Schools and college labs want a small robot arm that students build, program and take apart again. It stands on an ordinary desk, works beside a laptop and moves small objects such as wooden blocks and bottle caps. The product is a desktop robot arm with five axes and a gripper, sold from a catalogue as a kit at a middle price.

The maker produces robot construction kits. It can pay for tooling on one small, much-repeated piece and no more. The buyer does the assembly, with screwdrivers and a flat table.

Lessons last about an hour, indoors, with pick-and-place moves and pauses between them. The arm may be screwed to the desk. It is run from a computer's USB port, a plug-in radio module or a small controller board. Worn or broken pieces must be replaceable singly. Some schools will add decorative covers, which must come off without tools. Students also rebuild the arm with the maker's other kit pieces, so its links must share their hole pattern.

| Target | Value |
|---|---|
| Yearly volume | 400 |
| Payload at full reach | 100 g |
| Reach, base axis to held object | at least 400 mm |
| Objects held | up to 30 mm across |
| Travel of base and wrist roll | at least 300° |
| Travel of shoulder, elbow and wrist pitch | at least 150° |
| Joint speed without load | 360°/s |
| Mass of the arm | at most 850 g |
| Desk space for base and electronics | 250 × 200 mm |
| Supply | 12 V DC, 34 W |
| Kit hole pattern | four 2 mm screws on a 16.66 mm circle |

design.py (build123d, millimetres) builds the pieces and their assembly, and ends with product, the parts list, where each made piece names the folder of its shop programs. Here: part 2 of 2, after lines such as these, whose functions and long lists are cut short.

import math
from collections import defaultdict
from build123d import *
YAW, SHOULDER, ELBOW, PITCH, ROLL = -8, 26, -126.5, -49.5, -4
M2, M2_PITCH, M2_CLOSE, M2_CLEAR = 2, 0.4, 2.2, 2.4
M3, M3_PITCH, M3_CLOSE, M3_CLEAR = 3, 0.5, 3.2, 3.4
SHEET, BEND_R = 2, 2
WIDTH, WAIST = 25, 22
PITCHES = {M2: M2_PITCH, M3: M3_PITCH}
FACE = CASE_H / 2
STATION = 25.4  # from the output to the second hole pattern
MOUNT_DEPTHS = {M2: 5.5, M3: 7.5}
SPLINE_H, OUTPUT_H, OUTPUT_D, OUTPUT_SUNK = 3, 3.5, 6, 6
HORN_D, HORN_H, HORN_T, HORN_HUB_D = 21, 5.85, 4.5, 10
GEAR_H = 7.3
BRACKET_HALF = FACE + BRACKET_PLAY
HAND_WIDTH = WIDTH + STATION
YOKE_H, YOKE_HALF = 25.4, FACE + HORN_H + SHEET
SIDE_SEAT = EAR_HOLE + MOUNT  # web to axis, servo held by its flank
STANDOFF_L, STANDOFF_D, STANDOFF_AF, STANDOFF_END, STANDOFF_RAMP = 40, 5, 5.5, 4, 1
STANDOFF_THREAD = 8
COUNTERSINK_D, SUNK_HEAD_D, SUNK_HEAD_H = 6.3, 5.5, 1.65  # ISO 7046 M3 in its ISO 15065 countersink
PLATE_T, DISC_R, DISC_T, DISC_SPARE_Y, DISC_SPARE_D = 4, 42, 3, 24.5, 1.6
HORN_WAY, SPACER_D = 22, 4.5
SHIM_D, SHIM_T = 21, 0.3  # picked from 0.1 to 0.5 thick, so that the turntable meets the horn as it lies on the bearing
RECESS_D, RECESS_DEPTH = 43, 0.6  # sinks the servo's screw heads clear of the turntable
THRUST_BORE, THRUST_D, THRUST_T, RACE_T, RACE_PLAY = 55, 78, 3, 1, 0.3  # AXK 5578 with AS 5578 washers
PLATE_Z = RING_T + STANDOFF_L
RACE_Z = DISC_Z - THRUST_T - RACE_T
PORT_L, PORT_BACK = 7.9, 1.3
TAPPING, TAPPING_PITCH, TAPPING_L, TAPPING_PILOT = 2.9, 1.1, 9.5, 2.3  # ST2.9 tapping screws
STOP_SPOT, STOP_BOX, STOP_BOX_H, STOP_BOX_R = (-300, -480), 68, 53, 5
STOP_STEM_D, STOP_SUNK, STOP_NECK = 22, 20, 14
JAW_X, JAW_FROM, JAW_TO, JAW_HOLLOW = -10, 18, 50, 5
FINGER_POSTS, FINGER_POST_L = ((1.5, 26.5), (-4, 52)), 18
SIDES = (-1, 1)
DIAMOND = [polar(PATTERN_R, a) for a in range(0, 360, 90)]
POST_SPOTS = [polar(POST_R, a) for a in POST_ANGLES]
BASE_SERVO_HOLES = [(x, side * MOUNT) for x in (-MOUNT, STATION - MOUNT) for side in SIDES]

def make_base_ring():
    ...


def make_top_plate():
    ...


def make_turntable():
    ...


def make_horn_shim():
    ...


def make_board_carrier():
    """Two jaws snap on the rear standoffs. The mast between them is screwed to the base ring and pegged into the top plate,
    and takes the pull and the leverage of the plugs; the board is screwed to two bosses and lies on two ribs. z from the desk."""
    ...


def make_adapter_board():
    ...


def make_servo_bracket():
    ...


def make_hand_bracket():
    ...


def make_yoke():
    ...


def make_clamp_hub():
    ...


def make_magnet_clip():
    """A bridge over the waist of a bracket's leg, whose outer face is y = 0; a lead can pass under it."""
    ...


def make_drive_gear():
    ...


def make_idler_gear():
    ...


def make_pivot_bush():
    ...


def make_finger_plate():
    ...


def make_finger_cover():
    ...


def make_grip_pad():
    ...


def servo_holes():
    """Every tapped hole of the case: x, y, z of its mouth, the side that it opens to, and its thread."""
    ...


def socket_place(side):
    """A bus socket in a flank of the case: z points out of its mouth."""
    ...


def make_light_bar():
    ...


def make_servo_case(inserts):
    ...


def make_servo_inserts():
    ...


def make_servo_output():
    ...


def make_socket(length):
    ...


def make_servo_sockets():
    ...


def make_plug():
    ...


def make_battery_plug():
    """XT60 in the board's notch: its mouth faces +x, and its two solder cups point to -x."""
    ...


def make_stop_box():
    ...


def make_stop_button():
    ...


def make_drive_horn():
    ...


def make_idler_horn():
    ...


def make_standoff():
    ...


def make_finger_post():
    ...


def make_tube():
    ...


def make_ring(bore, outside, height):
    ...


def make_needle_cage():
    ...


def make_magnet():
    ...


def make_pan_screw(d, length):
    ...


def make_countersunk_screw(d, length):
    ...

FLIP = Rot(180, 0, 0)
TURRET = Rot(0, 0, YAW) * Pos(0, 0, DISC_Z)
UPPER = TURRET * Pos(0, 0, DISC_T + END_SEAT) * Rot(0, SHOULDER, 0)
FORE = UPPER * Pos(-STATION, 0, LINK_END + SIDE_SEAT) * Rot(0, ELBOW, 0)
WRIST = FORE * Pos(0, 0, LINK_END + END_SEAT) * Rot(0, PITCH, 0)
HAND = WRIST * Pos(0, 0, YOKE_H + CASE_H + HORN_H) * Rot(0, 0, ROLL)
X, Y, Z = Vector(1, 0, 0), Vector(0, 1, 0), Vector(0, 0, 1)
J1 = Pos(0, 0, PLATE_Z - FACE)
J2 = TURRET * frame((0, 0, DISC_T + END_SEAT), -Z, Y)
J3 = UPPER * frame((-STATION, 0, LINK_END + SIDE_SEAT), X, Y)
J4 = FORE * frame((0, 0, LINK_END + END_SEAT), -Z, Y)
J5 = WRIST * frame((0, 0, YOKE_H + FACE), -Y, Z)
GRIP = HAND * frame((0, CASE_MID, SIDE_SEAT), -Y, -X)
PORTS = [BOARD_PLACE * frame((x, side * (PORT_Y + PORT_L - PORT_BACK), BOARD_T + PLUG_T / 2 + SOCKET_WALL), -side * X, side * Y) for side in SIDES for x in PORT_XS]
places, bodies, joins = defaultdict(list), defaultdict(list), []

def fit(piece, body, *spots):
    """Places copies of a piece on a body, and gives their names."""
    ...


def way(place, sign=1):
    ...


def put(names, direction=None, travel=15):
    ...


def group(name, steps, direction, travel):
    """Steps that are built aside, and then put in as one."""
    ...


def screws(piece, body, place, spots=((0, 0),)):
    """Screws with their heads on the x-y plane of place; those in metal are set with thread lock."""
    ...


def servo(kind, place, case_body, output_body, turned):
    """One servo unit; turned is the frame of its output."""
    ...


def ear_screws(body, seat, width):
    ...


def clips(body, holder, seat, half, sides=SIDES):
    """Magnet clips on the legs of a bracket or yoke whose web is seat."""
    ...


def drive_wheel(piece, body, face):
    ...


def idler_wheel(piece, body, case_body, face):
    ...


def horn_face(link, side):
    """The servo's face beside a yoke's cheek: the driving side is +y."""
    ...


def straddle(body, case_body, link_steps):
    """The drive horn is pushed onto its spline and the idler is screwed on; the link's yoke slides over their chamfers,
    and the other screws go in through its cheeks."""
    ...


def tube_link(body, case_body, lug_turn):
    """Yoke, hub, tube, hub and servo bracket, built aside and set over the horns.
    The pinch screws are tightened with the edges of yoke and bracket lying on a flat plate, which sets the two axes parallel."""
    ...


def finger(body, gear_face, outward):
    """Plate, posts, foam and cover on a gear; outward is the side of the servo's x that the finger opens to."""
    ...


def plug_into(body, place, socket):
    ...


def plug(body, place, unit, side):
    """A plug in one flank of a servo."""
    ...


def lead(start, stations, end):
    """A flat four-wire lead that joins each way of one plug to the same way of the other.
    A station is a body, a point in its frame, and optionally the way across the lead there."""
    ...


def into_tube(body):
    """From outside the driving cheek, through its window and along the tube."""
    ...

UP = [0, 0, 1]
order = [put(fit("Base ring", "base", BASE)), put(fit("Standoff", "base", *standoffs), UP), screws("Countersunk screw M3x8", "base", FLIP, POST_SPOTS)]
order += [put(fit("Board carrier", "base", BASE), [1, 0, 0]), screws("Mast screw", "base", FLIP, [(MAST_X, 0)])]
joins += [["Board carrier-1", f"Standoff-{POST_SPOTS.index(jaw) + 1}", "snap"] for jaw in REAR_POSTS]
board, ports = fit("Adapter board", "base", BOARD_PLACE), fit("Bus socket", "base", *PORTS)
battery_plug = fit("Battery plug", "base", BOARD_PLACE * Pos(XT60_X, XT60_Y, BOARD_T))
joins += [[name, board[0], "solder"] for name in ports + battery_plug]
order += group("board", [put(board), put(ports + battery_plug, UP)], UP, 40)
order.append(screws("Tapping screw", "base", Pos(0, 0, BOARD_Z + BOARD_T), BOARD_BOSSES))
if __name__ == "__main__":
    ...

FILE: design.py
    # J1: the servo hangs under the top plate, and a thrust bearing carries the turntable.
    # With the arm level, the bearing's near side takes 48 N, and the output holds the turntable down with 42 N.
    base_face = TURRET * Pos(0, 0, -SHIM_T - HORN_H)
    base_servo = servo("ST1", J1, "base", "turret", base_face)
    spacers = fit("Servo spacer", "base", *[Pos(x, y, PLATE_Z - SHEET) for x, y in BASE_SERVO_HOLES])
    plate_top = Pos(0, 0, PLATE_Z + PLATE_T)
    order += group("base servo", [put(base_servo), put(spacers, UP), put(fit("Top plate", "base", Pos(0, 0, PLATE_Z)), UP), screws("Screw M2x10", "base", plate_top * Pos(0, 0, -RECESS_DEPTH), BASE_SERVO_HOLES)], UP, 50)
    order.append(screws("Screw M3x10", "base", plate_top, POST_SPOTS))
    order += drive_wheel("Drive horn", "turret", base_face)
    seat = TURRET * Pos(0, 0, DISC_T)
    bearing = fit("Thrust washer", "base", Pos(0, 0, RACE_Z)) + fit("Needle cage", "base", Pos(0, 0, RACE_Z + RACE_T)) + fit("Thrust washer", "turret", TURRET)
    holder = fit("Servo bracket", "turret", seat)
    order += [put(bearing, UP), put(fit("Horn shim", "turret", TURRET * Pos(0, 0, -SHIM_T)), UP), put(fit("Turntable", "turret", TURRET), UP), put(holder, UP)]
    order += [screws("Screw M2x10", "turret", seat * Pos(0, 0, SHEET), DIAMOND), *clips("turret", holder, seat, BRACKET_HALF)]

    # J2, J3, J4: each servo sits in a bracket, and the next link's yoke straddles it
    shoulder_servo = servo("HT1", J2, "turret", "upper arm", horn_face(UPPER, 1))
    order += [put(shoulder_servo, UP), *ear_screws("turret", seat, WIDTH)]
    steps, seat = tube_link("upper arm", "turret", 0)
    elbow_servo = servo("HT1", J3, "upper arm", "forearm", horn_face(FORE, 1))
    order += steps + group("elbow servo", [put(elbow_servo), plug("upper arm", J3, elbow_servo, 1)], way(seat), 25) + ear_screws("upper arm", seat, WIDTH)
    steps, seat = tube_link("forearm", "upper arm", 180)
    pitch_servo = servo("ST1", J4, "forearm", "wrist", horn_face(WRIST, 1))
    order += [*steps, put(pitch_servo, way(seat)), *ear_screws("forearm", seat, WIDTH)]

    # J5: the roll servo is screwed by its back to the wrist yoke
    web, roll_face = WRIST * Pos(0, 0, YOKE_H) * FLIP, HAND * Pos(0, 0, -HORN_H)
    roll_servo = servo("ST1", J5, "wrist", "hand", roll_face)
    order += straddle("wrist", "forearm", [put(roll_servo), put(fit("Yoke", "wrist", web), way(web)), screws("Screw M2x6", "wrist", web * Pos(0, 0, SHEET), DIAMOND)])
    order += drive_wheel("Drive horn", "hand", roll_face)

    # Hand: one gear on the output, and an equal one on an idle pivot
    seat, drive_face, idle_face = HAND * Rot(0, 0, 90), GRIP * Pos(0, 0, FACE), GRIP * Pos(STATION, 0, FACE)
    holder = fit("Hand bracket", "hand", seat)
    order += [put(holder, way(seat)), screws("Screw M2x6", "hand", seat * Pos(0, 0, SHEET), DIAMOND)]
    order += clips("hand", holder, seat * Pos((HAND_WIDTH - WIDTH) / 2, 0, 0), BRACKET_HALF, sides=(-1,))
    grip_servo = servo("ST1", GRIP, "hand", "driven finger", drive_face)
    order += group("gripper servo", [put(grip_servo), plug("hand", GRIP, grip_servo, -1)], way(seat), 25) + ear_screws("hand", seat, HAND_WIDTH)
    order += drive_wheel("Drive gear", "driven finger", drive_face) + idler_wheel("Idler gear", "idle finger", "hand", idle_face)
    order += finger("driven finger", drive_face, -1) + finger("idle finger", idle_face, 1)

    # The chain of leads; the two long ones are drawn through their links before the next servo goes in
    order += [plug_into("base", PORTS[3], ports[3]), plug("upper arm", J3, elbow_servo, -1)]
    order += [plug(*link, side) for link in (("base", J1, base_servo), ("turret", J2, shoulder_servo), ("forearm", J4, pitch_servo), ("wrist", J5, roll_servo)) for side in SIDES]

    # The stop button is screwed to the desk, apart from the arm; like the USB lead, its supply leads are not drawn
    stop_place = Pos(*STOP_SPOT)
    stop_box, stop_button = fit("Stop box", "base", stop_place), fit("Stop button", "base", stop_place * Pos(0, 0, STOP_BOX_H - STOP_SUNK))
    order.append(put(stop_box + stop_button, UP))  # bought as one unit

    st1_case, ht1_case, output, light_bar = make_servo_case(inserts=False), make_servo_case(inserts=True), make_servo_output(), make_light_bar()
    servo_sockets = make_servo_sockets()

    def copies(piece, shape):
        return [place * shape for place in places[piece]]

    assembly = Compound(children=[
        *copies("Base ring", make_base_ring()),  # Base ring
        *copies("Standoff", make_standoff()),  # Standoff
        *copies("Top plate", make_top_plate()),  # Top plate
        *copies("Turntable", make_turntable()),  # Turntable
        *copies("Horn shim", make_horn_shim()),  # Horn shim
        *copies("Board carrier", make_board_carrier()),  # Board carrier
        *copies("Adapter board", make_adapter_board()),  # Adapter board
        *copies("Servo bracket", make_servo_bracket()),  # Servo bracket
        *copies("Hand bracket", make_hand_bracket()),  # Hand bracket
        *copies("Yoke", make_yoke()),  # Yoke
        *copies("Clamp hub", make_clamp_hub()),  # Clamp hub
        *copies("Magnet clip", make_magnet_clip()),  # Magnet clip
        *copies("Drive horn", make_drive_horn()),  # Drive horn
        *copies("Idler horn", make_idler_horn()),  # Idler horn
        *copies("Pivot bush", make_pivot_bush()),  # Pivot bush
        *copies("Drive gear", make_drive_gear()),  # Drive gear
        *copies("Idler gear", make_idler_gear()),  # Idler gear
        *copies("Finger plate", make_finger_plate()),  # Finger plate
        *copies("Finger cover", make_finger_cover()),  # Finger cover
        *copies("Finger post", make_finger_post()),  # Finger post
        *copies("Grip pad", make_grip_pad()),  # Grip pad
        *copies("ST1 case", st1_case),  # ST1 case
        *copies("ST1 output", output),  # ST1 output
        *copies("ST1 light bar", light_bar),  # ST1 light bar
        *copies("ST1 sockets", servo_sockets),  # ST1 sockets
        *copies("HT1 case", ht1_case),  # HT1 case
        *copies("HT1 output", output),  # HT1 output
        *copies("HT1 light bar", light_bar),  # HT1 light bar
        *copies("HT1 sockets", servo_sockets),  # HT1 sockets
        *copies("HT1 inserts", make_servo_inserts()),  # HT1 inserts
        *copies("Tube", make_tube()),  # Tube
        *copies("Thrust washer", make_ring(THRUST_BORE, THRUST_D, RACE_T)),  # Thrust washer
        *copies("Needle cage", make_needle_cage()),  # Needle cage
        *copies("Servo spacer", make_ring(M2_CLOSE, SPACER_D, SHEET)),  # Servo spacer
        *copies("Magnet", make_magnet()),  # Magnet
        *copies("Bus socket", make_socket(PORT_L)),  # Bus socket
        *copies("Bus plug", make_plug()),  # Bus plug
        *copies("Battery plug", make_battery_plug()),  # Battery plug
        *copies("Stop box", make_stop_box()),  # Stop box
        *copies("Stop button", make_stop_button()),  # Stop button
        *copies("Screw M2x5", make_pan_screw(M2, 5)),  # Screw M2x5
        *copies("Screw M2x6", make_pan_screw(M2, 6)),  # Screw M2x6
        *copies("Screw M2x8", make_pan_screw(M2, 8)),  # Screw M2x8
        *copies("Screw M2x10", make_pan_screw(M2, 10)),  # Screw M2x10
        *copies("Screw M3x6", make_pan_screw(M3, 6)),  # Screw M3x6
        *copies("Screw M3x10", make_pan_screw(M3, 10)),  # Screw M3x10
        *copies("Centre screw M3x6", make_pan_screw(M3, 6)),  # Centre screw M3x6
        *copies("Centre screw M3x10", make_pan_screw(M3, 10)),  # Centre screw M3x10
        *copies("Countersunk screw M3x8", make_countersunk_screw(M3, 8)),  # Countersunk screw M3x8
        *copies("Tapping screw", make_pan_screw(TAPPING, TAPPING_L)),  # Tapping screw
        *copies("Mast screw", make_countersunk_screw(TAPPING, TAPPING_L)),  # Mast screw
    ])

    def socket(body, place, side):
        return body, place * socket_place(side)

    def made(name, material, finish, **flags):
        return {name: {"folder": name.lower().replace(" ", "_"), "material": material, "finish": finish, **flags}}

    def tapped(d, start, end):
        return {"male": False, "d": d, "pitch": PITCHES[d], "from": start, "to": end}

    def hinge(name, on, moves, place, axis, limits):
        return {"name": name, "type": "hinge", "on": on, "moves": moves, "at": list(place.position), "axis": list(axis.direction), "range": limits}

    def drive(joint, unit):
        """Rated is the servo's dynamic torque, peak its static torque; the speed is without load."""
        rated, peak = (0.57, 2.84) if unit[0].startswith("HT1") else (0.27, 1.37)
        return {"joint": joint, "by": unit[:2], "rated": rated, "peak": peak, "speed": 360, "brake": False}

    ST1 = "smart servo LSS-ST1, 12 V 0.3 A, cored motor, 253:1 brass gears, magnetic encoder"
    HT1 = "smart servo LSS-HT1, 12 V 0.8 A, coreless motor, 320:1 steel gears, magnetic encoder"
    THRUST = "needle roller thrust bearing AXK 5578 with two AS 5578 washers"
    STOP = "latching stop button with 40 mushroom head, break contact for 6 A at 12 V DC, in a 68 x 68 box with XT60 leads"
    ANODISED, BLACK, LAMINATE, IVORY = "#1e1e22 anodised", "#1a1a1c plastic", "#161618 plastic", "#f0ead8 plastic"
    case_threads = [tapped(d, [x, y, z], [x, y, z - side * MOUNT_DEPTHS[d]]) for x, y, z, side, d in servo_holes()]
    output_threads = [tapped(M3, [0, 0, OUTPUT_H], [0, 0, OUTPUT_H - OUTPUT_SUNK])]
    horn_threads = [tapped(M2, [x, y, HORN_H], [x, y, HORN_H - HORN_T]) for x, y in DIAMOND]
    finger_tip = HAND * Pos(-FACE - GEAR_H + FINGER_POST_L / 2, 0, SIDE_SEAT + JAW_TO)

    product = {
        "name": "Five-axis smart-servo desktop robot arm with gripper",
        "yearly": 400,
        "pieces": {
            **made("Base ring", "phenolic laminate", LAMINATE),  # G10 glass-epoxy
            **made("Top plate", "phenolic laminate", LAMINATE),  # G10 glass-epoxy
            **made("Turntable", "phenolic laminate", LAMINATE),  # G10 glass-epoxy
            **made("Horn shim", "stainless steel 304", "stainless steel"),
            **made("Board carrier", "PA12", BLACK),
            **made("Adapter board", "FR4", BLACK),
            **made("Servo bracket", "aluminium 5052-H32", ANODISED),
            **made("Hand bracket", "aluminium 5052-H32", ANODISED),
            **made("Yoke", "aluminium 5052-H32", ANODISED),
            **made("Clamp hub", "aluminium 6061-T6", ANODISED),
            **made("Magnet clip", "ABS", BLACK, flexible=True),  # its arms spring 0.1 onto the leg's edges
            **made("Pivot bush", "stainless steel 303", "stainless steel"),
            **made("Drive gear", "aluminium 6061-T6", ANODISED),
            **made("Idler gear", "acetal (POM)", BLACK),
            **made("Finger plate", "aluminium 5052-H32", ANODISED),
            **made("Finger cover", "aluminium 5052-H32", ANODISED),
            **made("Grip pad", "foam", "#262626 rubber"),
            "ST1 case": {"bought": ST1, "material": "PA6-GF30", "finish": BLACK, "grams": 54.5, "threads": case_threads},
            "ST1 output": {"bought": ST1, "material": "brass", "finish": "brass", "grams": 1.5, "threads": output_threads},
            "ST1 light bar": {"bought": ST1, "material": "PC", "finish": "#c4c6c8 plastic", "grams": 0.4},
            "ST1 sockets": {"bought": ST1, "material": "PA6", "finish": IVORY, "grams": 0.6},
            "HT1 case": {"bought": HT1, "material": "PA6-GF30", "finish": BLACK, "grams": 54.5},
            "HT1 output": {"bought": HT1, "material": "steel", "finish": "steel", "grams": 1.5, "threads": output_threads},
            "HT1 light bar": {"bought": HT1, "material": "PC", "finish": "#c4c6c8 plastic", "grams": 0.4},
            "HT1 sockets": {"bought": HT1, "material": "PA6", "finish": IVORY, "grams": 0.6},
            "HT1 inserts": {"bought": HT1, "material": "brass", "finish": "brass", "grams": 6, "threads": case_threads},
            "Drive horn": {"bought": "24-tooth aluminium driving horn, supplied with each servo", "material": "aluminium 6061-T6", "finish": ANODISED, "grams": 3.9, "threads": horn_threads},
            "Idler horn": {"bought": "plastic idler horn, supplied with each servo", "material": "acetal (POM)", "finish": BLACK, "grams": 1.8, "threads": horn_threads},
            "Standoff": {"bought": "aluminium standoff M3 x 40, female, 5 round with 5.5 hexagon ends", "material": "aluminium 6061-T6", "finish": ANODISED, "grams": 1.9,
                         "threads": [tapped(M3, [0, 0, 0], [0, 0, STANDOFF_THREAD]), tapped(M3, [0, 0, STANDOFF_L], [0, 0, STANDOFF_L - STANDOFF_THREAD])]},
            "Finger post": {"bought": "aluminium standoff M3 x 18, 6 round, tapped through", "material": "aluminium 6061-T6", "finish": ANODISED, "grams": 1,
                            "threads": [tapped(M3, [0, 0, 0], [0, 0, FINGER_POST_L])]},
            "Tube": {"bought": "woven carbon fibre tube 16 x 14, 74 long", "material": "carbon fibre", "finish": "#2a2726 plastic", "grams": 5.4},
            "Thrust washer": {"bought": THRUST, "material": "bearing steel 100Cr6", "finish": "blackened steel", "grams": 18},
            "Needle cage": {"bought": THRUST, "material": "bearing steel 100Cr6", "finish": "blackened steel", "grams": 36},
            "Servo spacer": {"bought": "aluminium spacer 2.2 x 4.5 x 2", "material": "aluminium 6061-T6", "finish": "aluminium", "grams": 0.07},
            "Magnet": {"bought": "MAGNET 4x1.5", "finish": "nickel"},
            "Bus socket": {"bought": "Molex 5268 side-entry socket, 4 ways, 3 A", "material": "PA6", "finish": IVORY, "grams": 0.5},
            "Bus plug": {"bought": "Molex 5264 plug, 4 ways, 3 A, crimped on its lead", "material": "PA6", "finish": IVORY, "grams": 0.4},
            "Battery plug": {"bought": "XT60 board plug, 30 A", "material": "PA6", "finish": "#f0b000 plastic", "grams": 3.5},
            "Stop box": {"bought": STOP, "material": "PC", "finish": "#f0b000 plastic", "grams": 75},
            "Stop button": {"bought": STOP, "material": "PA6", "finish": "#c01818 plastic", "grams": 45},
            **{f"Screw {size}": {"bought": f"ISO7045 {size}", "finish": "blackened steel"} for size in ("M2x5", "M2x6", "M2x8", "M2x10", "M3x6", "M3x10")},
            **{f"Centre screw {size}": {"bought": f"ISO7045 {size}", "finish": "nickel"} for size in ("M3x6", "M3x10")},
            "Countersunk screw M3x8": {"bought": "countersunk cross-head screw ISO 7046 M3x8", "material": "steel", "finish": "blackened steel", "grams": 0.45,
                                       "threads": [{"male": True, "d": M3, "pitch": M3_PITCH, "from": [0, 0, -SUNK_HEAD_H], "to": [0, 0, -8]}]},
            "Tapping screw": {"bought": "TAPPING 2.9x9.5", "finish": "blackened steel"},
            "Mast screw": {"bought": "countersunk cross-head tapping screw ISO 7050 ST2.9x9.5", "material": "steel", "finish": "blackened steel", "grams": 0.45,
                           "threads": [{"male": True, "d": TAPPING, "pitch": -TAPPING_PITCH, "from": [0, 0, -SUNK_HEAD_H], "to": [0, 0, -TAPPING_L]}]},
        },
        "bodies": dict(bodies),
        "joins": joins,
        "joints": [  # the ranges are limits set in the servos; there are no stops
            hinge("base", "base", "turret", TURRET, TURRET.z_axis, [-180 - YAW, 180 - YAW]),
            hinge("shoulder", "turret", "upper arm", UPPER, UPPER.y_axis, [-90 - SHOULDER, 90 - SHOULDER]),
            hinge("elbow", "upper arm", "forearm", FORE, FORE.y_axis, [-165 - ELBOW, 15 - ELBOW]),
            hinge("wrist pitch", "forearm", "wrist", WRIST, WRIST.y_axis, [-90 - PITCH, 90 - PITCH]),
            hinge("wrist roll", "wrist", "hand", HAND, HAND.z_axis, [-180 - ROLL, 180 - ROLL]),
            hinge("gripper", "hand", "driven finger", drive_face, drive_face.z_axis, [0, 90]),
            hinge("idle finger", "hand", "idle finger", idle_face, idle_face.z_axis, [-90, 0]),
        ],
        "couples": [{"follows": "idle finger", "drive": "gripper", "ratio": -1, "between": ["Idler gear-1", "Drive gear-1"]}],
        "drives": [drive("base", base_servo), drive("shoulder", shoulder_servo), drive("elbow", elbow_servo), drive("wrist pitch", pitch_servo), drive("wrist roll", roll_servo), drive("gripper", grip_servo)],
        "tools": [{"on": "Hand bracket-1", "at": list(finger_tip.position), "payload_kg": 0.1}],
        # Rails: 12 V 6 A from a switched adapter, or a three-cell battery on a switched harness, by the stop button, the XT60 plug and a 3 A resettable fuse
        #   to all six bus sockets; 5 V and 3.3 V from the board's regulators, or 5 V from USB, for the serial chip and the radio socket.
        # Each servo holds its own driver, encoder, and current and temperature sensors; none has a brake. Its lead carries
        #   receive, 12 V, ground and transmit on ways 1 to 4 of both plugs, and runs board - J1 - J2 - J3 - J4 - J5 - gripper.
        #   The elbow's lead makes half a turn inside its tube
        # The servos' rated stall currents add up to 2.8 A, and lifting the payload at full reach takes about 2.6 A. The static torques are
        #   held, not driven: a blocked servo goes limp on its own current limit, and the fuse guards the leads beyond that.
        # The latching stop button cuts the 12 V to all drives, as does the supply's switch; there is no fan.
        # The shoulder's lead slides under its clip. The gripper's has a free loop of 107 before its clip, for the 103 that half a turn of the wrist takes
        "cables": [
            *lead(("base", PORTS[3]), [("base", (61, 51, 20.5), X + Z), ("base", (45, 63, 22), Z), ("base", (23, 65, 22), Z), ("base", (10, 52, 18), X + Z), ("base", (7.4, 32, 14), X)], socket("base", J1, 1)),
            *lead(socket("base", J1, -1), [("base", (7.6, -30, 15), X), ("base", (8, -50, 16), X), ("base", (10, -67, 26)), ("base", (12, -75, 44)), ("turret", (15, -70, 11)), ("turret", (11, -56, 15)),
                                            ("turret", (6, -42, 10)), ("turret", (2.5, -31, 5), X), ("turret", (1.5, -23.6, 4.6), X), ("turret", (1.5, -20.5, 9), X), ("turret", (2, -20.4, 14), X),
                                            ("turret", (5, -20.8, 25), X), ("turret", (10, -21, 36)), ("turret", (17, -20, 43)), ("turret", (23, -15, 46), Z), ("turret", (22, -9.2, 46.3), Z)], socket("turret", J2, -1)),
            *lead(socket("turret", J2, 1), [("turret", (-27, -4, 44), Z), ("turret", (-34, 10, 39)), ("turret", (-33, 29, 37)), ("turret", (-23, 37, 44)), ("upper arm", (-6, 35, 0)), *into_tube("upper arm"),
                                            ("upper arm", (0, 0, 53), X + Y), ("upper arm", (0, 0, 73), Y), ("upper arm", (0, 0, 93), Y - X),
                                            ("upper arm", (0, 0, 112), X), ("upper arm", (-1, 2, 118), X), ("upper arm", (-6.5, 9, 121.5)), ("upper arm", (-15, 11, 118)), ("upper arm", (-18, 5, 112), X), ("upper arm", (-18, -4, 113), X)], socket("upper arm", J3, 1)),
            *lead(socket("upper arm", J3, -1), [("upper arm", (-17.5, -5.5, 163), X), ("upper arm", (-15, 3, 168), X), ("upper arm", (-13, 16, 166)), ("upper arm", (-14, 28, 156)), ("forearm", (5, 33, -1)), *into_tube("forearm"),
                                                ("forearm", (0, 0, 100), Y), ("forearm", (0.5, 0, 113), Y), ("forearm", (6, -0.5, 119), Y), ("forearm", (20, -2, 122)), ("forearm", (33, -7, 131)), ("forearm", (39, -10, 145)), ("forearm", (31, -9.5, 155.5))], socket("forearm", J4, -1)),
            *lead(socket("forearm", J4, 1), [("forearm", (-28, -15, 156)), ("wrist", (-31, -30, 28), Z), ("wrist", (-36, -44, 28), Y), ("wrist", (-26, -54, 19), Z), ("wrist", (-8, -48, 12), X - Z), ("wrist", (0, -38, 13), X),
                                             ("wrist", (0, -26, 16.5), X), ("wrist", (-2.5, -15, 19.5)), ("wrist", (-9, -6, 20)), ("wrist", (-18, -3, 22)), ("wrist", (-24.5, -4.5, 29), Y), ("wrist", (-22.5, -6.8, 34.8), Y)], socket("wrist", J5, -1)),
            *lead(socket("wrist", J5, 1), [("wrist", (30, -6, 35)), ("wrist", (36.5, 5, 35.5)), ("wrist", (36.5, 19, 36.5)), ("wrist", (33, 32, 39)), ("wrist", (27, 39, 47)),
                                           ("hand", (21.5, 35, -13)), ("hand", (21, 22, -7)), ("hand", (20.5, 13.5, 3), Y), ("hand", (20.5, 13.5, 11), Y),
                                           ("hand", (24.5, 16, 21)), ("hand", (25.5, 24, 29)), ("hand", (14, 34, 24)), ("hand", (0, 32, 15)), ("hand", (-9, 22, 8)), ("hand", (-7, 10, 5.5)), ("hand", (3, 6, 4.4), Y)], socket("hand", GRIP, -1)),
        ],
        "order": order,
        "show": [
            {"move": {"base": -50, "shoulder": -45, "elbow": 20, "wrist pitch": 0, "gripper": 55}, "seconds": 1.5},
            {"move": {"gripper": 8}, "seconds": 0.6},
            {"move": {"base": 10, "shoulder": -15, "elbow": 55, "wrist pitch": 70, "wrist roll": 90}, "seconds": 1.4},
            {"move": {"base": 70, "shoulder": -45, "elbow": 20, "wrist pitch": 0, "wrist roll": 0}, "seconds": 1.4},
            {"move": {"gripper": 60}, "seconds": 0.5},
            {"move": {"base": 0, "shoulder": 0, "elbow": 0, "gripper": 0}, "seconds": 1.2},
        ],
        "stands": False,
        "mounted": ["Base ring-1", "Stop box-1"],
        "spec": {
            "grams": 840,  # 720 for the arm, and 120 for the stop button on the desk
            "volts": 12,
            "watts": 34,
            "loads": [{"joint": joint, "newton_metres": torque} for joint, torque in (("shoulder", 1.6), ("elbow", 0.9), ("wrist pitch", 0.3), ("gripper", 0.27))],  # level, with the payload gripped
        },
    }
